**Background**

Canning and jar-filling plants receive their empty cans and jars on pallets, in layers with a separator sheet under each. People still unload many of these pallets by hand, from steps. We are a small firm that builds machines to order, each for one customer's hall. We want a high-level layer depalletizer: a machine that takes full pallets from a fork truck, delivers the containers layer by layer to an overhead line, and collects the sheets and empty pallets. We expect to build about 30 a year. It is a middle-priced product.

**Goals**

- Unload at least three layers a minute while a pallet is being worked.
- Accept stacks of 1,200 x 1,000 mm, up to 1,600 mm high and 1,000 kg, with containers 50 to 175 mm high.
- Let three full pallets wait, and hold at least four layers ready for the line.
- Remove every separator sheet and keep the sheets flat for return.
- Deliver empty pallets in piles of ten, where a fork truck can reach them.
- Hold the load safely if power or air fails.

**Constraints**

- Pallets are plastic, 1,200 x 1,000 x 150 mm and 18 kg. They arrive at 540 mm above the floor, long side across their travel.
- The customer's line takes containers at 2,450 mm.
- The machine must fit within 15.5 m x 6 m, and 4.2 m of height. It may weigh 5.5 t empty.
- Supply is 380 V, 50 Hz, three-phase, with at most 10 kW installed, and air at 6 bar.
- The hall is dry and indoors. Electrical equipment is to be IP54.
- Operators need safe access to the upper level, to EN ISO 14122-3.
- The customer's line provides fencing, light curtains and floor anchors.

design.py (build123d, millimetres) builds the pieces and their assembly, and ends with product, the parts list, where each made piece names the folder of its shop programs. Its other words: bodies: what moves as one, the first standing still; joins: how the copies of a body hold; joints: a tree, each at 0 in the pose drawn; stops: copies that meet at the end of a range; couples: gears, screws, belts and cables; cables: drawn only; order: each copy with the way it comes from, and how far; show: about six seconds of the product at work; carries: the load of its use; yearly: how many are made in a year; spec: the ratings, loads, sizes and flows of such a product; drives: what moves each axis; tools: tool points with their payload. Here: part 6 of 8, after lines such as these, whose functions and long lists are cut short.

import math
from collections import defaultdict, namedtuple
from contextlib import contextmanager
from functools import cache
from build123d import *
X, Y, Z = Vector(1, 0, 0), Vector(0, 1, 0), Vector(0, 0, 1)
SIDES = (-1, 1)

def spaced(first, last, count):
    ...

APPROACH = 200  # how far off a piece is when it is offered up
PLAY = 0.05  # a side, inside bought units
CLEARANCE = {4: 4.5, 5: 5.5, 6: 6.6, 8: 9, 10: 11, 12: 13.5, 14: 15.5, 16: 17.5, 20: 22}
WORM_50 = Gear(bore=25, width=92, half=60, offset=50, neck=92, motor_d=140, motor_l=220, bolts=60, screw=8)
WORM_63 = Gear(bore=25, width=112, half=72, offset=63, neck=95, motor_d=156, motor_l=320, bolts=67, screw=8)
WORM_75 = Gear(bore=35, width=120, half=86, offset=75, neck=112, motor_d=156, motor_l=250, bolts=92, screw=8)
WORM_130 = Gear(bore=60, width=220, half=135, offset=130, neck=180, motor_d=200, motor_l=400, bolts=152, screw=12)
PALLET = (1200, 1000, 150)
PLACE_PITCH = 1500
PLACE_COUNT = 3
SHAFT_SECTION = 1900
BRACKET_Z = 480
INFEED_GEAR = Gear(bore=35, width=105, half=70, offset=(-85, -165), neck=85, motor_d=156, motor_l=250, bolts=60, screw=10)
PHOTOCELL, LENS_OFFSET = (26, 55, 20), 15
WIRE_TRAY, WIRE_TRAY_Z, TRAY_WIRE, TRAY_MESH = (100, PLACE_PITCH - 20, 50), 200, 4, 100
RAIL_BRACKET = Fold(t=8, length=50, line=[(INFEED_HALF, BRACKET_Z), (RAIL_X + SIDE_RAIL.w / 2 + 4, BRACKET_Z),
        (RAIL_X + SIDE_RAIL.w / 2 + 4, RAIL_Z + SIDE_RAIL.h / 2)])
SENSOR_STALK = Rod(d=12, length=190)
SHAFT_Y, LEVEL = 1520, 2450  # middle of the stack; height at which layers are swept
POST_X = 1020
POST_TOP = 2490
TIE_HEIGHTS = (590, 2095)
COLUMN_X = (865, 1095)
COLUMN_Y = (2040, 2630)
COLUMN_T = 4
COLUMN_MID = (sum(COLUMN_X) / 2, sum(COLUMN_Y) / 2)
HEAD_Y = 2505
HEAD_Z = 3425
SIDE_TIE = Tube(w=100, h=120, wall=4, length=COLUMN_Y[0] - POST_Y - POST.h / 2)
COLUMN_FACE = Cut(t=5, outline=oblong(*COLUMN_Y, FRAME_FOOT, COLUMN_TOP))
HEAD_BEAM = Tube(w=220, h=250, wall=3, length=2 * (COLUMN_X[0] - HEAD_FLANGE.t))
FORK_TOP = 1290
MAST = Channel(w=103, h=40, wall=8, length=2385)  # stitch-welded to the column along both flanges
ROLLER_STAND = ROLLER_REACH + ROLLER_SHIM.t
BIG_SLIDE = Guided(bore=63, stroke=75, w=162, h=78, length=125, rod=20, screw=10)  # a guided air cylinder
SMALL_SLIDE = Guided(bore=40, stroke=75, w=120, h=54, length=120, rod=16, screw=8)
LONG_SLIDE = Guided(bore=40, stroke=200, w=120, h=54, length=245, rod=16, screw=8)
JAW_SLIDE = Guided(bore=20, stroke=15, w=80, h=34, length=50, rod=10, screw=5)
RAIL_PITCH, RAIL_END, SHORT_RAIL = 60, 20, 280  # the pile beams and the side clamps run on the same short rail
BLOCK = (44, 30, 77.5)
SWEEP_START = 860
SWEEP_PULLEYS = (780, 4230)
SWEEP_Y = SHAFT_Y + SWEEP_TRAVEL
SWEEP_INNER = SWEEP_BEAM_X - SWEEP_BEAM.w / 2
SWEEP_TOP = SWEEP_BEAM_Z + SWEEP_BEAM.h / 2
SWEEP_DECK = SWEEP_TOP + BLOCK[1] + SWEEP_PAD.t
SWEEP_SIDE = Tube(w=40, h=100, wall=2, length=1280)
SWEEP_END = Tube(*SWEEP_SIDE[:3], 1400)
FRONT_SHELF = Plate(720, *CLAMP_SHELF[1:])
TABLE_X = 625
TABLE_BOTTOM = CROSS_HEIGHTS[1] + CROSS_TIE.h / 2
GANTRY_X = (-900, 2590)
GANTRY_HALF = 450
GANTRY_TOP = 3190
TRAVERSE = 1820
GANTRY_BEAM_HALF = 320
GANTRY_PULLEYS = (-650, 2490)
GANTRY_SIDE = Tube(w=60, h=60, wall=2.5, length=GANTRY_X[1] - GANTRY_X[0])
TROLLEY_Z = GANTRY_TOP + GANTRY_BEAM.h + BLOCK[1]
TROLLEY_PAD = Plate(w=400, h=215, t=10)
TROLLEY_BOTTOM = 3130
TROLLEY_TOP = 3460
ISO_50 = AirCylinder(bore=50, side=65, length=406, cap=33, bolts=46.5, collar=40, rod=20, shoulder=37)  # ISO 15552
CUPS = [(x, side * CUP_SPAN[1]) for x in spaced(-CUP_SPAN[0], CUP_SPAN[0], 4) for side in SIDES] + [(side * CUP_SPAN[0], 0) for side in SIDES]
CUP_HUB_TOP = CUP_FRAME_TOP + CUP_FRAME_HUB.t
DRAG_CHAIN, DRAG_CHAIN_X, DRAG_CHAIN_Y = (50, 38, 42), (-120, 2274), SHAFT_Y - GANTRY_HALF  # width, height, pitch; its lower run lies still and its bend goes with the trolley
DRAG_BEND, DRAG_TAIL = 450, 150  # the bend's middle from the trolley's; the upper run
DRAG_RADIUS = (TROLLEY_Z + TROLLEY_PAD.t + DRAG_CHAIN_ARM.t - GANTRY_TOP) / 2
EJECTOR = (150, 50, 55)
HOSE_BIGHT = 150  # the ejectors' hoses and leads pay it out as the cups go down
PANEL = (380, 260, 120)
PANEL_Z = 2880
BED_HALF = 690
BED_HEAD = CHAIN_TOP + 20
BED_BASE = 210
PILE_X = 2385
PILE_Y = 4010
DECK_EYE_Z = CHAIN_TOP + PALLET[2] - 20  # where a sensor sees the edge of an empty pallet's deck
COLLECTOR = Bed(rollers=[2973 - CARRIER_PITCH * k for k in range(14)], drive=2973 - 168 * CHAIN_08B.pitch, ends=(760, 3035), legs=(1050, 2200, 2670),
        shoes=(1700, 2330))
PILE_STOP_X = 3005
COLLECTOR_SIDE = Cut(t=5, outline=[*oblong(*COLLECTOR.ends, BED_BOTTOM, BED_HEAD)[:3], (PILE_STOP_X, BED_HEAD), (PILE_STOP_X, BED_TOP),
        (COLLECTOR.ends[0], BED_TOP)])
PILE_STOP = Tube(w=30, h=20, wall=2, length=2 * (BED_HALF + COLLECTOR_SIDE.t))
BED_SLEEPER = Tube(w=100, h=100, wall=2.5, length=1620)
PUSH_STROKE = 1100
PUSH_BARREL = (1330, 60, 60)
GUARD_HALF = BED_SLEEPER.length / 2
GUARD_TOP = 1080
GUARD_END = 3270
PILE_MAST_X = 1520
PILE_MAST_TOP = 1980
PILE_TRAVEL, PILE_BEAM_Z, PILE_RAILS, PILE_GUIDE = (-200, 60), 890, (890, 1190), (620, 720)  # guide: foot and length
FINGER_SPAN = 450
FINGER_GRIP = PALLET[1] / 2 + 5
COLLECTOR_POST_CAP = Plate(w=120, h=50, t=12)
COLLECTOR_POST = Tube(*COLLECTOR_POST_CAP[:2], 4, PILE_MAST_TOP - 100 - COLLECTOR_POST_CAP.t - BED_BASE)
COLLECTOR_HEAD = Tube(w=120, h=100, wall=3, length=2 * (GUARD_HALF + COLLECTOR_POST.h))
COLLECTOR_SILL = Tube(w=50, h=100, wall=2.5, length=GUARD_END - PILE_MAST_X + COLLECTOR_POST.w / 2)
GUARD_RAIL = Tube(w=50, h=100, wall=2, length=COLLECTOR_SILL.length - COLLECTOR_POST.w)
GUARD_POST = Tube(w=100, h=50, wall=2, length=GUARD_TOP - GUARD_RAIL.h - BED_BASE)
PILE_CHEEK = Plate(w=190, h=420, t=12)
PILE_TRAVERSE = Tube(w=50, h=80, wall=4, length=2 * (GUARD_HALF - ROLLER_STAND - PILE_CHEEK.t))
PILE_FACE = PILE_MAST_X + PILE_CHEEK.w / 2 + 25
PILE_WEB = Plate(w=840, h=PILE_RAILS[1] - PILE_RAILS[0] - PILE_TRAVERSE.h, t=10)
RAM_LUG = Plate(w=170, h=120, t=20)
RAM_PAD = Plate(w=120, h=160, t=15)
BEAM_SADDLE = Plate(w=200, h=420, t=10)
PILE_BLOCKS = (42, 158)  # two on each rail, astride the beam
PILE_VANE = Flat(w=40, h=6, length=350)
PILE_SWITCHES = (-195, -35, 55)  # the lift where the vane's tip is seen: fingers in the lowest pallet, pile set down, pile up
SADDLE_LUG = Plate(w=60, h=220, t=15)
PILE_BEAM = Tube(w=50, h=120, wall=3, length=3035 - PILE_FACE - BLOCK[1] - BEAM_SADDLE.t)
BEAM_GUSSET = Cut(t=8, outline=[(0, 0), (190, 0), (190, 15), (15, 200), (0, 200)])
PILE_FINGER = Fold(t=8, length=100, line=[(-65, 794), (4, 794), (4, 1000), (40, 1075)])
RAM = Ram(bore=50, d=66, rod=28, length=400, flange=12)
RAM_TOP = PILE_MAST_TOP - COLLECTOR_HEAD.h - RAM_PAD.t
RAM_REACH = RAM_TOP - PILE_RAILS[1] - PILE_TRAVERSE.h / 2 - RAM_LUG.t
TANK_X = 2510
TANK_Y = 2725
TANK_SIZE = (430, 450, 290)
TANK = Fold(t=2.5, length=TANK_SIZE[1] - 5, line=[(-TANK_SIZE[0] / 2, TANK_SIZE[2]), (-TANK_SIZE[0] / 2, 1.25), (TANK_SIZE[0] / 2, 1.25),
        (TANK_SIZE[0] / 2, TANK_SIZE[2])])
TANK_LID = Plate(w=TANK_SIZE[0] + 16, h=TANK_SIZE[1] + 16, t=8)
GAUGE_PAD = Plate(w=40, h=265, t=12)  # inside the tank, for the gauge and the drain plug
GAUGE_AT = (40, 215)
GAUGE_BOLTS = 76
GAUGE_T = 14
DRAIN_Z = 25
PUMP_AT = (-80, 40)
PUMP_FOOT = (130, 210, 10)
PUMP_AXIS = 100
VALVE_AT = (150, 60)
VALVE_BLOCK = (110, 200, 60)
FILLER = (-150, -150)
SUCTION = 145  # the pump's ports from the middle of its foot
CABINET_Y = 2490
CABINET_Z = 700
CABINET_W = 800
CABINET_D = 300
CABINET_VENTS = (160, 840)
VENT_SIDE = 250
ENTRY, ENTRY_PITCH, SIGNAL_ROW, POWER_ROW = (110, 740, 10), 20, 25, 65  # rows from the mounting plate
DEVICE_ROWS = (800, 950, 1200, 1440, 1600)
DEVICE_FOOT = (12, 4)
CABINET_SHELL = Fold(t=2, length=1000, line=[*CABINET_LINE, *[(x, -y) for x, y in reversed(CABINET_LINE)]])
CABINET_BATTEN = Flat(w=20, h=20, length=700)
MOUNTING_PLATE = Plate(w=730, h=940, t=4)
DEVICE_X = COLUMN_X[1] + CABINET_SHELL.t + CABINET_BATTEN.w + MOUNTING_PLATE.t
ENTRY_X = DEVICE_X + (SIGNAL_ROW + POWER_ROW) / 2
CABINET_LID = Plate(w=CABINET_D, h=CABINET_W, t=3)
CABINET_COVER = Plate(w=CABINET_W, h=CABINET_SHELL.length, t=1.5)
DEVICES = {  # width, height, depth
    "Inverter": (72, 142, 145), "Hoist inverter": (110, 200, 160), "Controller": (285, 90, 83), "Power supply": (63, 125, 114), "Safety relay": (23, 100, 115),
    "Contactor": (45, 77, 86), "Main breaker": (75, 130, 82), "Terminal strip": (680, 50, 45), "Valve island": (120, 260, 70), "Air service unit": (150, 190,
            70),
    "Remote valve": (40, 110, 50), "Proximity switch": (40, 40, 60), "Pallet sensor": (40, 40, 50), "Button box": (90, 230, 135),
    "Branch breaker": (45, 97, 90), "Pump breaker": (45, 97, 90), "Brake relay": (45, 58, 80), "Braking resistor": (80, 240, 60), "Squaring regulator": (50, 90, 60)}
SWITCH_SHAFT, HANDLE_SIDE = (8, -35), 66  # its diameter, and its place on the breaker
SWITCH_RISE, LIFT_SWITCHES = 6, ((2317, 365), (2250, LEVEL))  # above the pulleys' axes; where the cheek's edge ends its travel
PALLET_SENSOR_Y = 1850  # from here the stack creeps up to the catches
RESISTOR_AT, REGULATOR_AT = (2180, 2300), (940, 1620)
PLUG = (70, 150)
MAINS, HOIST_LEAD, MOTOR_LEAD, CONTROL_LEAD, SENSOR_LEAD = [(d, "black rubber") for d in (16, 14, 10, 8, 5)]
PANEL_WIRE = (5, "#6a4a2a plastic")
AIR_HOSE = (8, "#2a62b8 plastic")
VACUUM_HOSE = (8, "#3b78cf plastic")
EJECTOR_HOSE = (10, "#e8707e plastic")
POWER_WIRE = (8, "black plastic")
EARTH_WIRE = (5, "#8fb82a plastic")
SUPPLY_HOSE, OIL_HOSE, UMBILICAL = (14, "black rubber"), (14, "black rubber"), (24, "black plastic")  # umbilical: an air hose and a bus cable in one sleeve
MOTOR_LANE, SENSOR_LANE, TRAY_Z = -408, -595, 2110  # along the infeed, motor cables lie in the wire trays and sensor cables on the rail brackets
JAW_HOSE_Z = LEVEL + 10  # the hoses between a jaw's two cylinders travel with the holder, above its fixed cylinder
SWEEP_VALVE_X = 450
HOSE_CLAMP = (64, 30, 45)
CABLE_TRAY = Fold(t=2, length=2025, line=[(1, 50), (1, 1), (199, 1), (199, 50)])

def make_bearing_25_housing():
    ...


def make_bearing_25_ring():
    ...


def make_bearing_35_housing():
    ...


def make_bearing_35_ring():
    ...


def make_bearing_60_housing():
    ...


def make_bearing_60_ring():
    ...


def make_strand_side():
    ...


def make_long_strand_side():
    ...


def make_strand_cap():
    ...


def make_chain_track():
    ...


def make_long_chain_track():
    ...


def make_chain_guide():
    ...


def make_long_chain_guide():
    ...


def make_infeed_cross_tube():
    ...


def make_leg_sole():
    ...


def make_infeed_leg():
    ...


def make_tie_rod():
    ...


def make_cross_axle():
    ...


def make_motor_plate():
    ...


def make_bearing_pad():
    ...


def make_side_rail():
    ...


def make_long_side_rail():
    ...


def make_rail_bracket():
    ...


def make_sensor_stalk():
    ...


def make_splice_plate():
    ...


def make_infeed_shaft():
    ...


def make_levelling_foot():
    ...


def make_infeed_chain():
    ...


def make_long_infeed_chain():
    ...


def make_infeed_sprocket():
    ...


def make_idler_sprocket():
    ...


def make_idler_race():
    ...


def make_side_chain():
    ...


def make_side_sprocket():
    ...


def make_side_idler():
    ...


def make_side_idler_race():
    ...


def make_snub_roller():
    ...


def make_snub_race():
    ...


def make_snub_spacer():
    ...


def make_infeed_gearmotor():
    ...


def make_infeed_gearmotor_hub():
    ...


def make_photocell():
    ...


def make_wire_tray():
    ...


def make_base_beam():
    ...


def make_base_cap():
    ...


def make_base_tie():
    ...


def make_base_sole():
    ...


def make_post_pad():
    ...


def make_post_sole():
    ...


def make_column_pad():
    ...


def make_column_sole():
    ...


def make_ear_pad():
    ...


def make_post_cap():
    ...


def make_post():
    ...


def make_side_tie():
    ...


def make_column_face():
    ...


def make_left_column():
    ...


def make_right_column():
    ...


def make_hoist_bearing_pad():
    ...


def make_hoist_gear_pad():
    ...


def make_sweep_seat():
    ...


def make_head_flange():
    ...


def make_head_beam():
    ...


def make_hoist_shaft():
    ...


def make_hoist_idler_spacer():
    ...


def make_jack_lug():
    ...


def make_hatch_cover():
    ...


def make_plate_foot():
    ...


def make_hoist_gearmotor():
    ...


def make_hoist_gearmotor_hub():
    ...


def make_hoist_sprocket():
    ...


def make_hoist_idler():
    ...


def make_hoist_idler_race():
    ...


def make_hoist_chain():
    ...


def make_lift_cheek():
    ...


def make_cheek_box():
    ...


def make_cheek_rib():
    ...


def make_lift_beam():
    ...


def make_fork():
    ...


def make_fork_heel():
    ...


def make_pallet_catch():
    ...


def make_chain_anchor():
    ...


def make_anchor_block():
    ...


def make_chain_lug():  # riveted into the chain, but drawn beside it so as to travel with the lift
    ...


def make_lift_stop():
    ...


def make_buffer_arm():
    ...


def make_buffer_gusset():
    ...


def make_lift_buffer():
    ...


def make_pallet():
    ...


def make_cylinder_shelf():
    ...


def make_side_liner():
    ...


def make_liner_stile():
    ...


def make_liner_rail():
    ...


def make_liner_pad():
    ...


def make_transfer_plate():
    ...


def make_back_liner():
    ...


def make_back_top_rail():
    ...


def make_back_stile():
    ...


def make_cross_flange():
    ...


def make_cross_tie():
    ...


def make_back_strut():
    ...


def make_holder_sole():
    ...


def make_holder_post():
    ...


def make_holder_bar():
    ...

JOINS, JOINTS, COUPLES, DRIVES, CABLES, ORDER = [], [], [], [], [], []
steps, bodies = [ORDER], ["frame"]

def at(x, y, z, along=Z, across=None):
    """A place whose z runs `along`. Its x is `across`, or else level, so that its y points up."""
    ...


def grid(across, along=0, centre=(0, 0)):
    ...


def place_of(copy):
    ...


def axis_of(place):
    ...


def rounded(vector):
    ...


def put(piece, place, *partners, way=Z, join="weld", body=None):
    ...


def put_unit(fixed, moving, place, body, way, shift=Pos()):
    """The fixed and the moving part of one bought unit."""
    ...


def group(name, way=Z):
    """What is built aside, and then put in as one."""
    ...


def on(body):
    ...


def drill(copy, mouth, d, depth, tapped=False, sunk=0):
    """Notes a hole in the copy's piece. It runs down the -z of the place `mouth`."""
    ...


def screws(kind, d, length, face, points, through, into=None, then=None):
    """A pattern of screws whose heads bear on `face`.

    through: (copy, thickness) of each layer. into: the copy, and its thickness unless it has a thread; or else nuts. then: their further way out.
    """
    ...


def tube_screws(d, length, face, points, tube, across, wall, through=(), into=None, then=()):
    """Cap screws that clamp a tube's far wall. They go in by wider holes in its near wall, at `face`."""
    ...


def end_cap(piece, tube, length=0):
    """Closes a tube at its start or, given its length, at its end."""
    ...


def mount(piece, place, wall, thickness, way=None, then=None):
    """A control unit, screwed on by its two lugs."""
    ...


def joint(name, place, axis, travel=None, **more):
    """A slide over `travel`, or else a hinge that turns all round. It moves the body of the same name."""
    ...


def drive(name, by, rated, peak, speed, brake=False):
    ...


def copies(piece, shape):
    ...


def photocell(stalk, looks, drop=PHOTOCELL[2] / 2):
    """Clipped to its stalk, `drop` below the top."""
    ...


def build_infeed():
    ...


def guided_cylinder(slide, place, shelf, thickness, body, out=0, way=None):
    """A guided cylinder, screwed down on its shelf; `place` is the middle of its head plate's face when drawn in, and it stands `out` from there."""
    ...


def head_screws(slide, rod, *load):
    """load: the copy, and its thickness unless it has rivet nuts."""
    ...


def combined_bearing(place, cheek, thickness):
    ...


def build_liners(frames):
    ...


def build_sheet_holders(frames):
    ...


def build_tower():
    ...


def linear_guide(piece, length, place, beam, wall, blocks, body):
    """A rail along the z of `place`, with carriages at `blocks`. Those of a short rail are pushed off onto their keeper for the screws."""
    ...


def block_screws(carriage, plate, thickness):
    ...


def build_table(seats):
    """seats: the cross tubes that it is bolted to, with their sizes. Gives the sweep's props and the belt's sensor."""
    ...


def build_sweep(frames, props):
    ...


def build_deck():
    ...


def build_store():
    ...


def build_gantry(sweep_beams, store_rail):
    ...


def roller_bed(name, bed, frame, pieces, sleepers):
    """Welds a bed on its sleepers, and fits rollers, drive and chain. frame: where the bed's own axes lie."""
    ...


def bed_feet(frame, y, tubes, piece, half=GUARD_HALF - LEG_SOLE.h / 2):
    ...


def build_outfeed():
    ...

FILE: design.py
def pile_carriage(caps):
    """The collector's lift, with its two opening beams."""
    spot = lambda x, y, z, *turn: at(x, PILE_Y + y, z, *turn)
    middle, saddle_x, beam_y = sum(PILE_RAILS) / 2, PILE_FACE + BLOCK[1], FINGER_GRIP + PILE_FINGER.t + PILE_BEAM.w / 2
    joint("pile lift", spot(PILE_MAST_X, 0, middle), Z, PILE_TRAVEL)
    with on("pile lift"), group("pile carriage", Z * 1400):
        web = put("Pile web", spot(PILE_FACE - PILE_WEB.t, 0, middle, X))
        tubes = [put("Pile traverse", spot(PILE_FACE - PILE_TRAVERSE.w / 2, -PILE_TRAVERSE.length / 2, z, Y), web, way=-X) for z in PILE_RAILS]
        cheeks = {side: put("Pile cheek", spot(PILE_FACE - PILE_CHEEK.w / 2, side * PILE_TRAVERSE.length / 2, middle, Y * side, X), *tubes, way=Y * side)
                for side in SIDES}
        put("Pile vane", spot(PILE_MAST_X, -(PILE_TRAVERSE.length + PILE_CHEEK.t) / 2, middle + PILE_CHEEK.h / 2), cheeks[-1])
        lug = put("Ram lug", spot(PILE_FACE - RAM_LUG.w / 2, 0, PILE_RAILS[1] + PILE_TRAVERSE.h / 2), tubes[1])
        drill(lug, spot(PILE_MAST_X, 0, RAM_TOP - RAM_REACH), CLEARANCE[20], RAM_LUG.t)
        for side, name in zip(SIDES, ("near pile beam", "far pile beam")):
            out = Y * side
            for z in PILE_RAILS:
                combined_bearing(spot(PILE_MAST_X, side * (GUARD_HALF - ROLLER_STAND), z, out), cheeks[side], PILE_CHEEK.t)
            blocks = [linear_guide("Pile rail", SHORT_RAIL, spot(PILE_FACE, side * (beam_y - sum(PILE_BLOCKS) / 2), z, out, Z * side), tube, PILE_TRAVERSE.wall,
                    PILE_BLOCKS, name) for z, tube in zip(PILE_RAILS, tubes)]
            nose = spot(PILE_FACE + BIG_SLIDE.h / 2, side * (beam_y - BEAM_SADDLE.w / 2 - SADDLE_LUG.t), middle, out, Z * side)
            joint(name, nose, out, (0, BIG_SLIDE.stroke))
            unit = guided_cylinder(BIG_SLIDE, nose, web, PILE_WEB.t, name)
            drive(name, unit, 1300, 1870, 100)
            with on(name):
                with group(name, X):
                    saddle = put("Beam saddle", spot(saddle_x, side * beam_y, middle, X, out))
                    saddle_lug = put("Saddle lug", nose * Rot(0, 0, 90), saddle, way=-out)
                    beam = put("Pile beam", spot(saddle_x + BEAM_SADDLE.t, side * beam_y, PILE_BEAM_Z, X), saddle, way=X)
                    end_cap("Pile beam cap", beam, PILE_BEAM.length)
                    put("Beam gusset", spot(saddle_x + BEAM_SADDLE.t, side * beam_y + BEAM_GUSSET.t / 2, PILE_BEAM_Z + PILE_BEAM.h / 2, -Y), saddle, beam,
                            way=out)
                    for end in SIDES:
                        put("Pile finger", spot(PILE_X + (end * FINGER_SPAN - side * PILE_FINGER.length) / 2, side * FINGER_GRIP, 0, X * side), beam, way=-out)
                for carriage in sum(blocks, []):
                    block_screws(carriage, saddle, BEAM_SADDLE.t)
                head_screws(BIG_SLIDE, unit[1], saddle_lug, SADDLE_LUG.t)
    with group("collector head"):
        beam = put("Collector head", spot(PILE_MAST_X, -COLLECTOR_HEAD.length / 2, PILE_MAST_TOP - COLLECTOR_HEAD.h / 2, Y))
        pad = put("Ram pad", spot(PILE_MAST_X, 0, RAM_TOP), beam, way=-Z)
        unit = put_unit("Ram", "Ram rod", spot(PILE_MAST_X, 0, RAM_TOP, -Z), "pile lift", -Z)
        screws("Bolt", 12, 25, spot(PILE_MAST_X, 0, RAM_TOP - RAM.flange, -Z), grid(70, 110), [(unit[0], RAM.flange)], (pad, RAM_PAD.t))
    for cap in caps:
        tube_screws(10, 25, place_of(cap) * Pos(0, 0, COLLECTOR_POST_CAP.t + COLLECTOR_HEAD.h), grid(70), beam, COLLECTOR_HEAD.h, COLLECTOR_HEAD.wall,
                into=(cap, COLLECTOR_POST_CAP.t))
    put("Nut M20", spot(PILE_MAST_X, 0, RAM_TOP - RAM_REACH - RAM_LUG.t, -Z), way=-Z, body="pile lift")
    drive("pile lift", unit, 8000, 9400, 50, brake=True)  # what holds it is the ram's load-holding valve
    return web


def build_collector():
    frame, z = Pos(0, PILE_Y) * Rot(0, 0, -90), BED_BASE - BED_SLEEPER.h / 2
    with group("collector", X * 400):
        sleeper_x = (*COLLECTOR.legs, PILE_MAST_X, 2960)
        sleepers = [put("Bed sleeper", frame * at(-GUARD_HALF, x, z, X)) for x in sleeper_x]
        posts, rails, sills = [], [], []
        for side in SIDES:
            y = PILE_Y + side * (GUARD_HALF + COLLECTOR_SILL.w / 2)
            sill = put("Collector sill", at(GUARD_END, y, z, -X), *sleepers[1:])
            sills.append(sill)
            posts.append(put("Collector post", at(PILE_MAST_X, y, BED_BASE), sill))
            post = put("Guard post", at(GUARD_END - GUARD_POST.w / 2, y, BED_BASE), sill)
            rails.append(put("Guard rail", at(GUARD_END, y, GUARD_TOP - GUARD_RAIL.h / 2, -X), post, posts[-1]))
        caps = [end_cap("Collector post cap", post, COLLECTOR_POST.length) for post in posts]
        for tube in sills + rails:
            end_cap("Guard cap", tube)
        _, sides, fit = roller_bed("collector bed", COLLECTOR, frame, ("Collector drive side", "Collector side", "Collector chain"), sleepers)
        stalk = put("Sensor stalk", frame * at(BED_HALF + COLLECTOR_SIDE.t + SENSOR_STALK.d / 2, PILE_X - PALLET[0] / 2, DECK_EYE_Z + PHOTOCELL[2] / 2, -Z),
                sides[1])
        put("Pile stop", frame * at(-PILE_STOP.length / 2, PILE_STOP_X + PILE_STOP.w / 2, BED_HEAD + PILE_STOP.h / 2, X), *sides.values())
        for k in (0, -2):
            bed_feet(frame, sleeper_x[k], [sleepers[k]] * 2, "Plate foot")
        bed_feet(frame, GUARD_END - 120, sills[::-1], "Plate foot", GUARD_HALF + COLLECTOR_SILL.w / 2)
        fit()
        for side, post in zip(SIDES, posts):
            guide = put("Pile guide", at(PILE_MAST_X, PILE_Y + side * GUARD_HALF, PILE_GUIDE[0], Z, X * -side), way=Y * -side)
            web_face = at(PILE_MAST_X, PILE_Y + side * (GUARD_HALF - MAST.wall), PILE_GUIDE[0], Y * -side)
            screws("Countersunk screw", 8, 25, web_face, [(0, z) for z in spaced(40, PILE_GUIDE[1] - 40, 5)], [(guide, MAST.wall)], (post, COLLECTOR_POST.wall))
        web = pile_carriage(caps)
        sensor = photocell(stalk, Y)
        tip = (sum(PILE_RAILS) + PILE_CHEEK.h) / 2 + PILE_VANE.length
        switches = [mount("Proximity switch", at(PILE_MAST_X, PILE_Y - GUARD_HALF, tip + lift, Y, Z), posts[0], COLLECTOR_POST.wall, -X, [Y * APPROACH])
                for lift in PILE_SWITCHES]
    return {"rail": rails[1], "web": web, "sensor": sensor, "switches": switches}


def build_power_unit():
    spot = lambda x, y, z, *turn: at(TANK_X + x, TANK_Y + y, z, *turn)
    top = TANK_SIZE[2] + TANK_LID.t
    with group("power unit"):
        tank = put("Tank", spot(0, TANK.length / 2, 0, -Y))
        ends = [put("Tank end", spot(0, side * TANK.length / 2, TANK_SIZE[2] / 2, Y * side), tank, way=Y * side) for side in SIDES]
        pad = put("Gauge pad", spot(GAUGE_AT[0], -TANK.length / 2, TANK_SIZE[2] / 2 - TANK.t, Y), ends[0], way=Y)
        lid = put("Tank lid", spot(0, 0, TANK_SIZE[2]), tank, *ends)
        drill(lid, place_of(put("Suction gland", spot(PUMP_AT[0] + SUCTION, PUMP_AT[1], top))), 20, TANK_LID.t, tapped=True)
        pump = put("Pump unit", spot(*PUMP_AT, top))
        screws("Bolt", 8, 20, spot(*PUMP_AT, top + PUMP_FOOT[2]), grid(PUMP_FOOT[0] - 30, PUMP_FOOT[1] - 24), [(pump, PUMP_FOOT[2])], (lid, TANK_LID.t))
        valves = put("Valve block", spot(*VALVE_AT, top))
        screws("Cap screw", 6, 70, spot(*VALVE_AT, top + VALVE_BLOCK[2]), grid(VALVE_BLOCK[0] - 24, VALVE_BLOCK[1] - 24), [(valves, VALVE_BLOCK[2])],
                (lid, TANK_LID.t))
        cap = put("Filler cap", spot(*FILLER, top))
        screws("Cap screw", 5, 16, spot(*FILLER, top + 4), grid(72), [(cap, 4)], (lid, TANK_LID.t))
        on_wall = lambda z: spot(GAUGE_AT[0], -TANK_SIZE[1] / 2, z, -Y)
        gauge = put("Level gauge", on_wall(GAUGE_AT[1]), way=-Y)
        ports = [on_wall(GAUGE_AT[1] + side * GAUGE_BOLTS / 2) for side in SIDES]
        for mouth in ports:
            drill(gauge, place_of(put("Gauge bolt", mouth * Pos(0, 0, GAUGE_T), way=-Y)), CLEARANCE[10], GAUGE_T)
        ports.append(place_of(put("Drain plug", on_wall(DRAIN_Z), way=-Y)))
        for mouth, d in zip(ports, (10, 10, 12)):
            drill(ends[0], mouth, CLEARANCE[d], TANK.t)
            drill(pad, mouth * Pos(0, 0, -TANK.t), d, GAUGE_PAD.t, tapped=True)


def port(copy, point, way, clear=45):
    """A cable's way out of a piece: its terminal, and a point clear of it."""
    return [(place_of(copy) * Pos(Vector(point) + way * reach)).position for reach in (0, clear)]


def face_port(copy, size, way, shift=(0, 0, 0)):
    """A port on the face of a box-shaped unit that looks along `way`; `shift` moves it off the middle."""
    frame = Plane(place_of(copy))
    reach = sum(abs(way.dot(axis) * extent) for axis, extent in zip((frame.x_dir, frame.y_dir, frame.z_dir), size)) / 2
    return [frame.origin + frame.z_dir * size[2] / 2 + Vector(shift) + way * (reach + clear) for clear in (0, 45)]


def socket(unit, way, shift=(0, 0, 0)):
    return face_port(unit, DEVICES[unit.rpartition("-")[0]], way, shift)


def driver_of(name):
    return next(entry["by"][0] for entry in DRIVES if entry["joint"] == name)


def motor_port(name, gear):
    return port(driver_of(name), (gear.neck + 0.15 * gear.motor_l, gear.offset + 0.62 * gear.motor_d, gear.width / 2), -X)


def slide_port(copy, slide, way):
    return face_port(copy, (slide.w, slide.h, -slide.length), way)


def route(*legs):
    """Corners of a cable. A leg is a point, (axis, coordinate) for a straight run, or the name of the body that carries what follows."""
    body, corners = bodies[-1], []
    for leg in legs:
        if isinstance(leg, str):
            body = leg
            continue
        point = leg if isinstance(leg, Vector) else corners[-1][1] + leg[0] * (leg[1] - corners[-1][1].dot(leg[0]))
        if corners[1:] and (corners[-1][1] - corners[-2][1]).normalized().cross(point - corners[-1][1]).length < PLAY:
            corners.pop()
        corners.append((body, point))
    return corners


def cable(kind, start, legs, end, slack=False, twin=False):
    """A cable from port to port, with its corners rounded; a slack one curves all the way. A twin is a cylinder's two hoses and the lead of its reed switches."""
    corners = route(*start, *legs, *end[::-1])
    lengths = [(b - a).length for (_, a), (_, b) in zip(corners, corners[1:])]
    rooms = [length / 2 if 0 < k < len(lengths) - 1 else length for k, length in enumerate(lengths)]
    bends = [0, *(math.inf if slack else min(5 * kind[0], *pair) for pair in zip(rooms, rooms[1:])), 0]
    for lane, (d, finish) in [(-1, kind), (1, kind), (2.5, SENSOR_LEAD)] if twin else [(0, kind)]:
        through, beside = [], Vector(1, 1, 1) * lane * 0.4 * kind[0]
        for k, ((body, a), (next_body, b)) in enumerate(zip(corners, corners[1:])):
            way = (b - a).normalized()
            for owner, corner, inward, bend in ((body, a, way, bends[k]), (next_body, b, -way, bends[k + 1])):
                point = rounded(corner + beside + (inward * min(bend, rooms[k]) if bend else -way * beside.dot(way)))
                if not through or math.dist(point, through[-1][1]) > 1:
                    through.append([owner, point, rounded(way)])
        CABLES.append({"d": d, "finish": finish, "through": through})


def earth(host, place):
    """Welds on an earth stud, and gives the way to its lug."""
    return port(put("Earth stud", place, host, way=axis_of(place) * 50), (0, 0, 16), Z, 30)


def pierce(entry):
    """A membrane is pierced for each cable that crosses the plate, and closes round it."""
    plate = Plane(place_of(entry))
    for lead in CABLES:
        points = [plate.to_local_coords(Vector(point)) for _, point, _ in lead["through"]]
        for a, b in zip(points, points[1:]):
            if a.Z < 0 < b.Z and abs(a.X) < ENTRY[0] / 3 and abs(a.Y) < ENTRY[1] / 2:
                drill(entry, place_of(entry) * Pos(a.X, a.Y, ENTRY[2]), lead["d"] + 2 * PLAY, ENTRY[2])


def build_cabinet(column):
    """Gives the mouths of the power cables, by what they feed, and the two terminal strips."""
    middle, top = COLUMN_X[1] + CABINET_D / 2, CABINET_Z + CABINET_SHELL.length
    with group("cabinet", X * 600):
        shell = put("Cabinet shell", at(COLUMN_X[1], CABINET_Y, CABINET_Z))
        battens = [put("Cabinet batten", at(DEVICE_X - MOUNTING_PLATE.t - CABINET_BATTEN.w / 2, CABINET_Y - CABINET_BATTEN.length / 2, z, Y), shell,
                way=X * CABINET_D) for z in (CABINET_Z + 45, top - 45)]
        studs = [earth(shell, at(middle + 60, CABINET_Y - CABINET_W / 2 + CABINET_SHELL.t, DEVICE_ROWS[0], Y))]
        lids = [put("Cabinet lid", at(middle, CABINET_Y, z, out), shell, way=out) for z, out in ((CABINET_Z, -Z), (top, Z))]
        for lid, piece, z, out in zip(lids, ("Lower cable entry", "Upper cable entry"), (CABINET_Z, top), (-Z, Z)):
            entry = put(piece, at(ENTRY_X, CABINET_Y, z + out.Z * CABINET_LID.t, out), way=out)
            screws("Cap screw", 5, 25, place_of(entry) * Pos(0, 0, ENTRY[2]), grid(ENTRY[0] - 20, ENTRY[1] - 30), [(entry, ENTRY[2])], (lid, CABINET_LID.t))
        vents = [put(piece, at(middle, CABINET_Y + CABINET_W / 2, CABINET_Z + z, Y), way=Y) for piece, z in zip(("Filter fan", "Outlet filter"), CABINET_VENTS)]
        for vent in vents:
            screws("Cap screw", 4, 16, place_of(vent) * Pos(0, 0, DEVICE_FOOT[1]), grid(VENT_SIDE - 16, VENT_SIDE - 16), [(vent, DEVICE_FOOT[1])],
                    (shell, CABINET_SHELL.t))
    screws("Bolt", 8, 20, at(COLUMN_X[1] + CABINET_SHELL.t, COLUMN_MID[1] + 30, (CABINET_Z + top) / 2, X), grid(440, 800), [(shell, CABINET_SHELL.t)],
            (column, COLUMN_T))
    with group("switchgear", X * CABINET_D):
        plate = put("Mounting plate", at(DEVICE_X - MOUNTING_PLATE.t, CABINET_Y, (CABINET_Z + top) / 2, X))
        fit = lambda piece, row, hole: mount(piece, at(DEVICE_X, CABINET_Y + hole * ENTRY_PITCH, DEVICE_ROWS[row], X), plate, MOUNTING_PLATE.t)
        strips = fit("Terminal strip", 0, 0), fit("Terminal strip", 4, 0)
        low = {"mains": fit("Main breaker", 1, -14), "pump": fit("Contactor", 1, -8)}
        low |= {name: fit("Inverter", 1, 4 * k - 4) for k, name in enumerate(("shaft conveyor", "infeed 3", "infeed 2", "infeed 1", "outfeed",
                "collector bed"))}
        contactors = [fit("Contactor", 2, hole) for hole in (-16, -13)]
        supply, relay, controller = fit("Power supply", 2, -8), fit("Safety relay", 2, -4), fit("Controller", 2, 8)
        high = {name: fit("Inverter", 3, 4 * k - 4) for k, name in enumerate(("sweep", "buffer belt", "traverse"))} | {"lift": fit("Hoist inverter", 3, 10)}
        breakers = [fit("Branch breaker" if k else "Pump breaker", 3, 2.5 * k - 16) for k in range(4)]
        brakes = {name: fit("Brake relay", 3, hole) for name, hole in (("lift brake", 14), ("sweep brake", 16.5))}
    for batten in battens:
        screws("Bolt", 8, 20, at(DEVICE_X, CABINET_Y, place_of(batten).position.Z, X), grid(CABINET_BATTEN.length - 60), [(plate, MOUNTING_PLATE.t)],
                (batten, CABINET_BATTEN.w))
    with group("cabinet cover", X):
        cover = put("Cabinet cover", at(COLUMN_X[1] + CABINET_D, CABINET_Y, (CABINET_Z + top) / 2, X))
        studs.append(earth(cover, at(COLUMN_X[1] + CABINET_D, CABINET_Y + 150, DEVICE_ROWS[0], -X)))
        seat = at(COLUMN_X[1] + CABINET_D + CABINET_COVER.t, place_of(low["mains"]).position.Y, DEVICE_ROWS[1] + SWITCH_SHAFT[1], X)
        drill(cover, seat, SWITCH_SHAFT[0] + 4, CABINET_COVER.t)
        handle = put("Switch handle", seat, way=X)
        screws("Cap screw", 4, 16, seat * Pos(0, 0, DEVICE_FOOT[1]), grid(48, 48), [(handle, DEVICE_FOOT[1]), (cover, CABINET_COVER.t)])
    screws("Cap screw", 4, 16, place_of(cover) * Pos(0, 0, CABINET_COVER.t), grid(CABINET_W - 34, CABINET_COVER.h - 100) + grid(CABINET_W - 34),
            [(cover, CABINET_COVER.t)], (shell, CABINET_SHELL.t))
    branches = [low["pump"]], list(low.values())[2:], list(high.values())[:3], [high["lift"]]
    power = [[low["mains"], *contactors, *breakers], [low["mains"], supply], [breakers[3], brakes["lift brake"]], [breakers[2], brakes["sweep brake"]],
            *([breaker, *branch] for breaker, branch in zip(breakers, branches))]
    control = [[supply, relay, controller, strips[0]], [contactors[0], relay, strips[1], controller], [low["collector bed"], controller, high["lift"]],
            [high["lift"], brakes["lift brake"]], [high["sweep"], brakes["sweep brake"]]]
    for chain in power + control:
        for a, b in zip(chain, chain[1:]):
            start, end = socket(a, X, Y * 5), socket(b, X, Y * -5)
            cable(POWER_WIRE if chain in power else PANEL_WIRE, start, [(X, DEVICE_X + 210), Vector(DEVICE_X + 210, end[0].Y, end[0].Z)], end)
    cable(PANEL_WIRE, socket(strips[0], X, Y * 330), [(X, middle + 75)], port(vents[0], (-75, DEVICE_ROWS[0] - CABINET_Z - CABINET_VENTS[0], 57), -Z))
    cable(EARTH_WIRE, socket(low["mains"], -Z, (-20, -25, 0))[:1], [(Z, DEVICE_ROWS[0] + DEVICES["Terminal strip"][1] / 2)], [])
    cable(EARTH_WIRE, socket(strips[0], X, Y * -330), [(X, studs[0][0].X)], studs[0])
    cable(EARTH_WIRE, socket(strips[0], X, Y * 290), [(X, studs[1][1].X)], studs[1], slack=True)
    tower = earth(column, at(COLUMN_X[1], CABINET_Y - 16 * ENTRY_PITCH, CABINET_Z - 60, X))
    cable(EARTH_WIRE, socket(strips[0], -Z, Y * -16 * ENTRY_PITCH), [(Z, tower[0].Z)], tower[:1])
    leaves = lambda unit, way: [Vector(DEVICE_X + POWER_ROW, point.Y, point.Z) for point in socket(unit, way)]
    feeds = {name: leaves(unit, -Z) for name, unit in low.items()} | {name: leaves(unit, Z) for name, unit in (high | brakes).items()}
    return feeds | {"resistor": [point - Y * 2 * ENTRY_PITCH for point in feeds["lift"]]}, strips


def over_the_tray(lane):
    """Across the back of the tower to its left side."""
    return [(Z, TRAY_Z + 20), (Y, COLUMN_Y[1] + 24 + 17 * lane), (X, -COLUMN_X[1] - 45 - 4 * lane)]


def up_the_gantry(lane):
    """Along the side tie, then aslant to the gantry's leg, which leaves room for a hand on the inner handrail."""
    y = SHAFT_Y - GANTRY_HALF - 30 - 5 * lane
    return [*over_the_tray(lane), (Y, y), Vector(GANTRY_X[0] - 20, y, POST_TOP)]


def wire_motors(feeds, resistor):
    for k, name in enumerate(("shaft conveyor", "infeed 3", "infeed 2", "infeed 1")):
        gear = INFEED_GEAR
        end = port(driver_of(name), (gear.offset[0] + 0.62 * gear.motor_d, gear.offset[1] - 0.28 * gear.motor_d, -0.15 * gear.motor_l - 0.3 * gear.motor_d), -Y)
        run = [(Y, 80), (Z, WIRE_TRAY_Z + 10), (Y, end[0].Y), (Z, end[1].Z - 20)] if k else [(Y, end[0].Y)]
        cable(MOTOR_LEAD, feeds[name], [(Z, 6), (X, MOTOR_LANE - 11 * k), *run, (X, end[0].X)], end)
    cable(MOTOR_LEAD, feeds["outfeed"], [(Z, 6), (X, -BED_HALF), (Y, 4400), Vector(-745, 4400, 200), (Z, 440)], motor_port("outfeed", WORM_50))
    cable(MOTOR_LEAD, feeds["collector bed"], [(Z, 6), (X, 630), (Y, 4750), (Z, 440)], motor_port("collector bed", WORM_50))
    pump = port("Pump unit-1", (6, -44, PUMP_AXIS + 97), -Y)
    cable(MOTOR_LEAD, feeds["pump"], [(Z, 20), (X, TANK_X - 260), (Y, pump[1].Y), (Z, pump[1].Z)], pump)
    hoist, sweep, mesh, traverse = [motor_port(*axis) for axis in (("lift", WORM_130), ("sweep", WORM_63), ("buffer belt", WORM_75), ("traverse", WORM_50))]
    for kind, name, lane in ((HOIST_LEAD, "lift", 0), (CONTROL_LEAD, "lift brake", -0.8)):
        end, y = [point - X * 25 * lane for point in hoist], COLUMN_Y[1] - 100 - 25 * lane
        cable(kind, feeds[name], [*over_the_tray(lane), (Y, y), (Z, end[0].Z - 200), Vector(end[0].X, y, end[0].Z)], end)
    for kind, name, off in ((MOTOR_LEAD, "sweep", 0), (CONTROL_LEAD, "sweep brake", 12)):
        end, z = [point + Y * off for point in sweep], TRAY_Z + off
        cable(kind, feeds[name], [(Z, z), (Y, CABINET_Y - 120), Vector(COLUMN_X[1] + 10, CABINET_Y - 250, z), (Y, COLUMN_Y[0] - 50),
                Vector(POST_X + SIDE_TIE.w / 2 + 6, COLUMN_Y[0] - 250, z), (Y, end[0].Y), (Z, POST_TOP + 50), (X, end[0].X)], end)
    end = socket(resistor, -Z, X * 15)
    cable(MOTOR_LEAD, feeds["resistor"], [(Z, 1760), (Y, end[0].Y + 150), Vector(end[0].X, end[0].Y, 1760)], end)
    cable(MOTOR_LEAD, feeds["buffer belt"], [(Z, TABLE_BOTTOM + 10), (Y, COLUMN_Y[1] + 100), (X, TABLE_X + 12), (Y, mesh[0].Y), (X, mesh[0].X)], mesh)
    cable(MOTOR_LEAD, feeds["traverse"], [*up_the_gantry(1), (Z, GANTRY_TOP + 30), (X, GANTRY_PULLEYS[0] - 100), (Z, traverse[0].Z)], traverse)
    plug = put("Mains plug", at(2200, 1930, PLUG[0] / 2, -X), way=[Z * 100, X * 600])
    loop = [(1400, 2210, 9), (2400, 2150, 9), (2760, 2380, 9), (3130, 2170, 9), (2950, 1780, 9), (2640, 1920, 9), (2560, 1930, 115), (2400, 1940, 115)]
    cable(MAINS, feeds["mains"], [(Z, 200), Vector(1190, 2210, 9), *map(Vector, loop)], port(plug, (0, 0, 0), -Z), slack=True)


def wire_signals(strips, frame, sweep, gantry, belt_sensor, outfeed_sensor, collector, island, service):
    below, above = [lambda hole, strip=strip, way=way: socket(strip, way, (SIGNAL_ROW - DEVICES["Terminal strip"][2] / 2, hole * ENTRY_PITCH, 0))
            for strip, way in zip(strips, (-Z, Z))]
    behind = COLUMN_Y[1] + 30
    tail = lambda cell: port(cell, (-6, 16, -PHOTOCELL[2] / 2), -Z)[:1]
    for k in range(2 * PLACE_COUNT):
        end, on_brackets = tail(f"Photocell-{k + 1}"), BRACKET_Z + (RAIL_BRACKET.t + SENSOR_LEAD[0]) / 2
        cable(SENSOR_LEAD, below(9 + k + k // 3), [(Z, 3), (X, SENSOR_LANE - 6 * k), (Y, SHAFT_SECTION - 50), (Z, on_brackets), (Y, end[0].Y), (X, end[0].X)],
                end)
    end = tail(outfeed_sensor)
    cable(SENSOR_LEAD, below(-1), [(Z, 3), (X, BED_HALF - 40), (Y, end[0].Y), (X, end[0].X)], end)
    end = tail(collector["sensor"])
    cable(SENSOR_LEAD, below(-2), [(Z, 3), (X, end[0].X), (Y, end[0].Y)], end)
    for k, switch in enumerate(collector["switches"]):
        end = socket(switch, -X)
        cable(SENSOR_LEAD, below(k - 7), [(Z, 20), (X, PILE_MAST_X - 120 - 6 * k), (Y, end[0].Y), (Z, end[0].Z)], end)
    sensor = mount("Pallet sensor", at(POST_X, PALLET_SENSOR_Y, TIE_HEIGHTS[0] + SIDE_TIE.h / 2), frame["ties"][0], SIDE_TIE.wall, [Z * 200, X * 120, -Y * SHAFT_Y])
    end, under_tie = socket(sensor, X), TIE_HEIGHTS[0] - SIDE_TIE.h
    cable(SENSOR_LEAD, below(-10), [(Z, under_tie), (Y, end[0].Y), (Z, end[0].Z)], end)
    for start, z, switch in zip((below(-11), above(-9)), (under_tie + 10, LEVEL), frame["limits"]):
        end = socket(switch, -Y, X * 15)
        cable(SENSOR_LEAD, start, [(Z, z), (Y, end[1].Y), (X, COLUMN_X[0] + 50)], end)
    lower, upper = [mount("Proximity switch", at(COLUMN_X[0], y, z, -X, Z), frame["face"], COLUMN_FACE.t, [-X * 5, Z * -end * 300, -X * APPROACH])
            for end, (y, z) in zip(SIDES, LIFT_SWITCHES)]
    for start, switch in ((below(6), lower), (above(-5), upper)):
        end = socket(switch, Z, X * 15)
        cable(SENSOR_LEAD, start, [(Z, end[1].Z), (Y, behind), (X, end[0].X), (Y, end[0].Y)], end)
    under_beam = [(Z, LEVEL + 34), (Y, behind), (X, SWEEP_INNER - 10)]
    for hole, switch in zip((-8, -7, -4, -3), sweep["switches"]):
        cable(SENSOR_LEAD, above(hole), [*under_beam, (Y, place_of(switch).position.Y)], socket(switch, -Z, X * 20))
    end = tail(sweep["sensor"])
    cable(SENSOR_LEAD, above(-2), [*under_beam, (Y, SWEEP_START + 100), Vector(SWEEP_INNER - 10, SWEEP_PULLEYS[0] - 50, LEVEL + 42), (X, end[0].X),
            (Y, end[0].Y)], end)
    end = tail(belt_sensor)
    cable(SENSOR_LEAD, above(5), [*under_beam, (Y, end[0].Y), (Z, LEVEL - 10), (X, end[0].X)], end)
    for hole, switch in enumerate(gantry["switches"]):
        end = socket(switch, -Z, Y * 20)
        cable(SENSOR_LEAD, above(hole), [*up_the_gantry(1.7 + hole / 2), (Z, GANTRY_TOP + 8), (Y, end[0].Y), (X, end[0].X)], end)
    end = socket(gantry["eye"], -X)
    cable(SENSOR_LEAD, above(-1), [*up_the_gantry(3.6), (Z, GANTRY_TOP - GANTRY_SIDE.h / 2), (X, end[1].X - 40), (Z, end[0].Z), (Y, end[0].Y)], end)
    panel = face_port("Operator panel-1", PANEL, -Y)
    cable(CONTROL_LEAD, above(4), [*up_the_gantry(4), (Z, PANEL_Z)], panel)
    box = mount("Button box", at(GUARD_END - 185, PILE_Y + GUARD_HALF + GUARD_RAIL.w / 2, GUARD_TOP, Z, Y), collector["rail"], GUARD_RAIL.wall)
    end = socket(box, -X)
    cable(CONTROL_LEAD, below(-3), [(Z, 20), (X, 1300), (Y, end[0].Y + 32), (X, PILE_MAST_X), (Z, GUARD_TOP - 30), (X, end[1].X), (Z, end[1].Z)], end)
    valve = port("Valve block-1", (0, -100, 95), -Y)
    cable(CONTROL_LEAD, below(-12), [(Z, 5), (X, TANK_X - 240), (Y, valve[1].Y), (Z, valve[1].Z)], valve)
    for start, level, end in ((above(-6), 1800, socket(island, Z, X * 40)), (below(4), 600, socket(service, -Z, X * 50))):
        cable(CONTROL_LEAD, start, [(Z, level), (Y, end[0].Y), (X, end[0].X)], end)


def pipe_tower(island, service, regulator):
    """Air for the squaring plates, sheet holders and pusher. Gives the island's outlets for the three remote valves."""
    outlets = [socket(island, Y, (x, 0, z)) for z in (110, 70, 30, -30, -80) for x in (-20, 10, 40)]
    for k, side in enumerate(SIDES):
        holder, lane_x = HOLDERS[k], side * (COLUMN_X[0] + 15)
        front_jaw, rear_jaw = f"Jaw slide-{2 * k + 1}", f"Jaw slide-{2 * k + 2}"
        cylinders = [(f"Big slide-{2 * k + 1}", BIG_SLIDE), (f"Big slide-{2 * k + 2}", BIG_SLIDE), (driver_of(holder), SMALL_SLIDE), (rear_jaw, JAW_SLIDE)]
        for n, (copy, slide) in enumerate(cylinders):
            end, level = slide_port(copy, slide, Y), 1900 + 25 * n
            way_round = [*over_the_tray(4.8 + 0.9 * n), (Z, level)] if side < 0 else [(Y, COLUMN_Y[1] + 140), (Z, level), (X, COLUMN_X[1] + 15)]
            cable(AIR_HOSE, outlets.pop(0), [*way_round, (Y, COLUMN_Y[0] - 20 - 20 * n), (X, lane_x), (Z, end[0].Z), (Y, end[1].Y),
                    *[holder] * (copy == rear_jaw)], end, twin=True)
        with on(holder):
            start, end = [slide_port(copy, JAW_SLIDE, X * side) for copy in (rear_jaw, front_jaw)]
            cable(AIR_HOSE, start, [(Z, JAW_HOSE_Z), (Y, end[0].Y)], end, twin=True)
    for side in SIDES:  # the squaring plates' valves have a pressure zone of their own
        cable(AIR_HOSE, socket(regulator, -Z, X * 12 * side)[:1], [(Z, socket(island, Z)[0].Z)], [])
    end = port("Pusher cylinder-1", (PUSH_STROKE / 2, -PUSH_BARREL[1] / 2, PUSH_BARREL[2] / 2), -Y)
    cable(AIR_HOSE, outlets.pop(), [(Y, 2830), (Z, 20), (X, end[0].X), (Y, end[1].Y)], end, twin=True)
    cable(SUPPLY_HOSE, socket(service, Z, X * -40)[:1], [], socket(island, -Z, X * -40)[:1])
    coil = [point for grow in (0, 50) for point in ((2400, 1750 + grow, 115), (2560, 1700 + grow, 115), (2690, 1560 + grow, 8), (2770 + grow, 1150 - grow, 8),
            (2250 - grow, 1200, 8), (2150 - grow, 1700, 8))]
    feed = [(940, 2665, 400), (940, 2900, 380), (940, 2900, 8), (1300, 2950, 8), (1990, 2500, 8), (1990, 1750, 8)]
    cable(SUPPLY_HOSE, socket(service, -Z, X * -40), [*map(Vector, feed + coil)], [], slack=True)
    return outlets[1:]

def pipe_sweep(outlet, tube):
    wide, long, level = SWEEP_END.length / 2 + SWEEP_SIDE.w + 20, SWEEP_SIDE.length / 2 + 20, SWEEP_DECK + SWEEP_SIDE.h / 2
    paths = [("left clamp", SMALL_SLIDE, Z, [(300, long), (-wide, long), (-wide, 90)]), ("gate", LONG_SLIDE, X, [(320, long), (105, long)]),
             ("right clamp", SMALL_SLIDE, Z, [(wide, long), (wide, 90)]), ("front clamp", SMALL_SLIDE, X,
                     [(wide, long), (wide, -long), (FRONT_SHELF.w / 2 + 25, -long)])]
    with on("sweep"):
        valve = mount("Remote valve", at(SWEEP_VALVE_X, place_of(tube).position.Y, SWEEP_DECK + SWEEP_END.h, Z, Y), tube, SWEEP_END.wall)
        for k, (name, slide, face, path) in enumerate(paths):
            end, z = slide_port(driver_of(name), slide, face), level - 20 * (k % 3 == 0)
            cable(AIR_HOSE, socket(valve, Y, X * (24 * k - 36)), [(Z, z), *(Vector(x, SWEEP_Y + y, z) for x, y in path), (Z, end[1].Z)], end, twin=True)
    end = socket(valve, Z)
    clamp = put("Hose clamp", at(SWEEP_VALVE_X, HEAD_Y + HEAD_BEAM.w / 2, HEAD_Z - 90, Y), way=Y)
    screws("Cap screw", 6, 70, place_of(clamp) * Pos(0, 0, HOSE_CLAMP[2]), grid(40), [(clamp, HOSE_CLAMP[2])], ("Head beam-1", HEAD_BEAM.wall))
    up_the_column = [(Y, COLUMN_Y[1] + 220), (Z, SWEEP_TOP), (Y, COLUMN_Y[1] + UMBILICAL[0] / 2), (Z, HEAD_Z + 70), (X, SWEEP_VALVE_X), (Z, HEAD_Z - 240)]
    cable(UMBILICAL, outlet, [*up_the_column, "sweep", end[0] + Z * 200], end)  # from the clamp on it is a spiral that draws itself together


def pipe_cup_head(outlet, pad):
    with on("traverse"):
        valve = mount("Remote valve", at(TRAVERSE, SHAFT_Y - GANTRY_BEAM_HALF, TROLLEY_Z + TROLLEY_PAD.t, Z, Y), pad, TROLLEY_PAD.t)
        for side, z in zip(SIDES, (ISO_50.cap / 2 - ISO_50.length, -ISO_50.cap / 2)):
            end = port("Cup cylinder-1", (0, ISO_50.side / 2, z), Y)
            for kind, off in ((AIR_HOSE, 0), (SENSOR_LEAD, 9)):
                cable(kind, socket(valve, Y, X * (20 * side + off)), [(Y, end[1].Y - 40 * (side > 0))], [point + X * off for point in end])
        for side, ejector in zip(SIDES, ("Ejector-1", "Ejector-2")):
            for kind, off in ((EJECTOR_HOSE, 0), (SENSOR_LEAD, -12)):
                x, top = TRAVERSE - 200 + off, TROLLEY_TOP + 20 * side
                loop = [(Z, top), Vector(x, SHAFT_Y - 250, top), Vector(x, SHAFT_Y - 170 + 40 * side, TROLLEY_BOTTOM - 60), (X, x - HOSE_BIGHT)]
                cable(kind, socket(valve, Z, X * (25 * side + off)), [*loop, "cup lift", Vector(x - HOSE_BIGHT, SHAFT_Y + side * 110, CUP_HUB_TOP + 100)],
                        port(ejector, (side * off, 0, EJECTOR[2]), Z), slack=True)
    end, lying = socket(valve, -Y), GANTRY_TOP + DRAG_CHAIN[1] / 2
    cable(UMBILICAL, outlet, [(Y, COLUMN_Y[1] + 177), *up_the_gantry(9), (Z, lying), Vector(GANTRY_X[0] + 120, DRAG_CHAIN_Y, lying), "traverse",
            (X, TRAVERSE + DRAG_BEND + DRAG_RADIUS), (Z, end[0].Z), (X, TRAVERSE)], end)
    with on("cup lift"):
        for k, (x, y) in enumerate(CUPS, 1):
            side = math.copysign(1, y or x)
            start = port(f"Ejector-{1 + (side > 0)}", (side * x / (10 if y else 7.5), EJECTOR[1] / 2, EJECTOR[2] / 2), Y, 90)
            cable(VACUUM_HOSE, start, [], port(f"Cup stem-{k}", (0, 0, 55), Z, 90), slack=True)


def pipe_collector(outlet, web):
    up_the_post = lambda x: [(Z, 14), (X, x), (Y, PILE_Y - GUARD_HALF - COLLECTOR_POST.h - 15)]
    with on("pile lift"):
        valve = mount("Remote valve", at(PILE_FACE, PILE_Y, sum(PILE_RAILS) / 2, X, Z), web, PILE_WEB.t)
        for side, name in zip(SIDES, ("near pile beam", "far pile beam")):
            end = slide_port(driver_of(name), BIG_SLIDE, X)
            cable(AIR_HOSE, socket(valve, X, Y * 42 * side), [(X, end[1].X)], end, twin=True)
    end, hanging = socket(valve, Z), [Vector(PILE_FACE + 25, PILE_Y - y, z) for y, z in ((450, 1350), (250, 1350), (200, 1520), (0, 1520))]
    cable(UMBILICAL, outlet, [(Y, 3020), *up_the_post(PILE_MAST_X + 40), (Z, PILE_MAST_TOP - 50), (X, PILE_FACE + 25), (Y, PILE_Y - 450), "pile lift",
            *hanging], end)
    for side, z in zip(SIDES, (50, RAM.length - 40)):
        end = port("Ram-1", (-48, 0, z), -X, 70)
        cable(OIL_HOSE, port("Valve block-1", (25 * side, VALVE_BLOCK[1] / 2, 30), Y, 150 + 10 * side),
                [*up_the_post(PILE_MAST_X - 10 * side), (Z, end[0].Z), (X, end[1].X)], end)
    cable(OIL_HOSE, port("Pump unit-1", (SUCTION, 0, PUMP_AXIS + 45), Z, 110), [Vector(TANK_X + 190, TANK_Y + 110, 550)],
            port("Valve block-1", (40, 55, VALVE_BLOCK[2]), Z, 110), slack=True)
    cable(OIL_HOSE, port("Pump unit-1", (SUCTION, 0, PUMP_AXIS - 45), -Z, 300), [], [])


def build_controls(frames, sweep, gantry, belt_sensor, outfeed_sensor, collector):
    column = frames[1]["shell"]
    tray = put("Cable tray", at(-COLUMN_X[1], COLUMN_Y[1], TRAY_Z, X), way=Y)
    for side in SIDES:
        screws("Bolt", 8, 20, at(side * (COLUMN_X[0] + 40), COLUMN_Y[1] + CABLE_TRAY.t, TRAY_Z + 32, Y), [(0, 0)], [(tray, CABLE_TRAY.t)],
                (frames[side]["shell"], COLUMN_T))
    island, service = [mount(piece, at(COLUMN_MID[0], COLUMN_Y[1], z, Y), column, COLUMN_T)
            for piece, z in (("Valve island", 1350), ("Air service unit", 1000))]
    regulator = mount("Squaring regulator", at(REGULATOR_AT[0], COLUMN_Y[1], REGULATOR_AT[1], Y), column, COLUMN_T)
    resistor = mount("Braking resistor", at(COLUMN_X[1], *RESISTOR_AT, X), column, COLUMN_T)
    feeds, strips = build_cabinet(column)
    wire_motors(feeds, resistor)
    wire_signals(strips, frames[1], sweep, gantry, belt_sensor, outfeed_sensor, collector, island, service)
    for entry in ("Lower cable entry-1", "Upper cable entry-1"):
        pierce(entry)
    outlets = pipe_tower(island, service, regulator)
    pipe_sweep(outlets[0], sweep["back"])
    pipe_cup_head(outlets[2], gantry["pad"])
    pipe_collector(outlets[3], collector["web"])


CONVEYORS = ("infeed 1", "infeed 2", "infeed 3", "shaft conveyor", "outfeed", "collector bed")
SQUARING = ("left squaring plate", "right squaring plate")
PILE_BEAMS = ("near pile beam", "far pile beam")
CLAMPS = ("left clamp", "right clamp", "front clamp")
HOLDERS = ("left sheet holder", "right sheet holder")
JAWS = ("left sheet jaw", "right sheet jaw")

FRAMES, FORKS = build_tower()
build_infeed()
OUTFEED_SENSOR = build_outfeed()
TABLE_SEAT = build_liners(FRAMES)
build_sheet_holders(FRAMES)
COLLECTOR_PARTS = build_collector()
build_power_unit()
TRESTLES = build_deck()
SWEEP_PROPS, BELT_SENSOR = build_table([TABLE_SEAT, *TRESTLES])
SWEEP_PARTS = build_sweep(FRAMES, SWEEP_PROPS)
GANTRY_PARTS = build_gantry(SWEEP_PARTS["beams"], build_store())
build_controls(FRAMES, SWEEP_PARTS, GANTRY_PARTS, BELT_SENSOR, OUTFEED_SENSOR, COLLECTOR_PARTS)
with on("lift"):
    joint("pallet", place_of(put("Pallet", at(0, SHAFT_Y, FORK_TOP), way=-Y * PLACE_PITCH, body="pallet")), Z, (0, 100), loose=True)


if __name__ == "__main__":
    assembly = Compound(children=[
        *copies("Bearing 25 housing", make_bearing_25_housing()),  # Bearing 25 housing
        *copies("Bearing 25 ring", make_bearing_25_ring()),  # Bearing 25 ring
        *copies("Bearing 35 housing", make_bearing_35_housing()),  # Bearing 35 housing
        *copies("Bearing 35 ring", make_bearing_35_ring()),  # Bearing 35 ring
        *copies("Bearing 60 housing", make_bearing_60_housing()),  # Bearing 60 housing
        *copies("Bearing 60 ring", make_bearing_60_ring()),  # Bearing 60 ring
        *copies("Strand side", make_strand_side()),  # Strand side
        *copies("Long strand side", make_long_strand_side()),  # Long strand side
        *copies("Strand cap", make_strand_cap()),  # Strand cap
        *copies("Chain track", make_chain_track()),  # Chain track
        *copies("Long chain track", make_long_chain_track()),  # Long chain track
        *copies("Chain guide", make_chain_guide()),  # Chain guide
        *copies("Long chain guide", make_long_chain_guide()),  # Long chain guide
        *copies("Infeed cross tube", make_infeed_cross_tube()),  # Infeed cross tube
        *copies("Leg sole", make_leg_sole()),  # Leg sole
        *copies("Infeed leg", make_infeed_leg()),  # Infeed leg
        *copies("Tie rod", make_tie_rod()),  # Tie rod
        *copies("Cross axle", make_cross_axle()),  # Cross axle
        *copies("Motor plate", make_motor_plate()),  # Motor plate
        *copies("Bearing pad", make_bearing_pad()),  # Bearing pad
        *copies("Side rail", make_side_rail()),  # Side rail
        *copies("Long side rail", make_long_side_rail()),  # Long side rail
        *copies("Rail bracket", make_rail_bracket()),  # Rail bracket
        *copies("Sensor stalk", make_sensor_stalk()),  # Sensor stalk
        *copies("Splice plate", make_splice_plate()),  # Splice plate
        *copies("Infeed shaft", make_infeed_shaft()),  # Infeed shaft
        *copies("Levelling foot", make_levelling_foot()),  # Levelling foot
        *copies("Infeed chain", make_infeed_chain()),  # Infeed chain
        *copies("Long infeed chain", make_long_infeed_chain()),  # Long infeed chain
        *copies("Infeed sprocket", make_infeed_sprocket()),  # Infeed sprocket
        *copies("Idler sprocket", make_idler_sprocket()),  # Idler sprocket
        *copies("Idler race", make_idler_race()),  # Idler race
        *copies("Side chain", make_side_chain()),  # Side chain
        *copies("Side sprocket", make_side_sprocket()),  # Side sprocket
        *copies("Side idler", make_side_idler()),  # Side idler
        *copies("Side idler race", make_side_idler_race()),  # Side idler race
        *copies("Snub roller", make_snub_roller()),  # Snub roller
        *copies("Snub race", make_snub_race()),  # Snub race
        *copies("Snub spacer", make_snub_spacer()),  # Snub spacer
        *copies("Infeed gearmotor", make_infeed_gearmotor()),  # Infeed gearmotor
        *copies("Infeed gearmotor hub", make_infeed_gearmotor_hub()),  # Infeed gearmotor hub
        *copies("Photocell", make_photocell()),  # Photocell
        *copies("Wire tray", make_wire_tray()),  # Wire tray
        *copies("Base beam", make_base_beam()),  # Base beam
        *copies("Base cap", make_base_cap()),  # Base cap
        *copies("Base tie", make_base_tie()),  # Base tie
        *copies("Base sole", make_base_sole()),  # Base sole
        *copies("Post pad", make_post_pad()),  # Post pad
        *copies("Post sole", make_post_sole()),  # Post sole
        *copies("Column pad", make_column_pad()),  # Column pad
        *copies("Column sole", make_column_sole()),  # Column sole
        *copies("Ear pad", make_ear_pad()),  # Ear pad
        *copies("Post cap", make_post_cap()),  # Post cap
        *copies("Post", make_post()),  # Post
        *copies("Side tie", make_side_tie()),  # Side tie
        *copies("Column face", make_column_face()),  # Column face
        *copies("Left column", make_left_column()),  # Left column
        *copies("Right column", make_right_column()),  # Right column
        *copies("Hoist bearing pad", make_hoist_bearing_pad()),  # Hoist bearing pad
        *copies("Hoist gear pad", make_hoist_gear_pad()),  # Hoist gear pad
        *copies("Sweep seat", make_sweep_seat()),  # Sweep seat
        *copies("Head flange", make_head_flange()),  # Head flange
        *copies("Head beam", make_head_beam()),  # Head beam
        *copies("Hoist shaft", make_hoist_shaft()),  # Hoist shaft
        *copies("Hoist idler spacer", make_hoist_idler_spacer()),  # Hoist idler spacer
        *copies("Jack lug", make_jack_lug()),  # Jack lug
        *copies("Hatch cover", make_hatch_cover()),  # Hatch cover
        *copies("Plate foot", make_plate_foot()),  # Plate foot
        *copies("Hoist gearmotor", make_hoist_gearmotor()),  # Hoist gearmotor
        *copies("Hoist gearmotor hub", make_hoist_gearmotor_hub()),  # Hoist gearmotor hub
        *copies("Hoist sprocket", make_hoist_sprocket()),  # Hoist sprocket
        *copies("Hoist idler", make_hoist_idler()),  # Hoist idler
        *copies("Hoist idler race", make_hoist_idler_race()),  # Hoist idler race
        *copies("Hoist chain", make_hoist_chain()),  # Hoist chain
        *copies("Lift cheek", make_lift_cheek()),  # Lift cheek
        *copies("Cheek box", make_cheek_box()),  # Cheek box
        *copies("Cheek rib", make_cheek_rib()),  # Cheek rib
        *copies("Lift beam", make_lift_beam()),  # Lift beam
        *copies("Fork", make_fork()),  # Fork
        *copies("Fork heel", make_fork_heel()),  # Fork heel
        *copies("Pallet catch", make_pallet_catch()),  # Pallet catch
        *copies("Chain anchor", make_chain_anchor()),  # Chain anchor
        *copies("Anchor block", make_anchor_block()),  # Anchor block
        *copies("Chain lug", make_chain_lug()),  # Chain lug
        *copies("Lift stop", make_lift_stop()),  # Lift stop
        *copies("Buffer arm", make_buffer_arm()),  # Buffer arm
        *copies("Buffer gusset", make_buffer_gusset()),  # Buffer gusset
        *copies("Lift buffer", make_lift_buffer()),  # Lift buffer
        *copies("Pallet", make_pallet()),  # Pallet
        *copies("Cylinder shelf", make_cylinder_shelf()),  # Cylinder shelf
        *copies("Side liner", make_side_liner()),  # Side liner
        *copies("Liner stile", make_liner_stile()),  # Liner stile
        *copies("Liner rail", make_liner_rail()),  # Liner rail
        *copies("Liner pad", make_liner_pad()),  # Liner pad
        *copies("Transfer plate", make_transfer_plate()),  # Transfer plate
        *copies("Back liner", make_back_liner()),  # Back liner
        *copies("Back top rail", make_back_top_rail()),  # Back top rail
        *copies("Back stile", make_back_stile()),  # Back stile
        *copies("Cross flange", make_cross_flange()),  # Cross flange
        *copies("Cross tie", make_cross_tie()),  # Cross tie
        *copies("Back strut", make_back_strut()),  # Back strut
        *copies("Holder sole", make_holder_sole()),  # Holder sole
        *copies("Holder post", make_holder_post()),  # Holder post
        *copies("Holder bar", make_holder_bar()),  # Holder bar
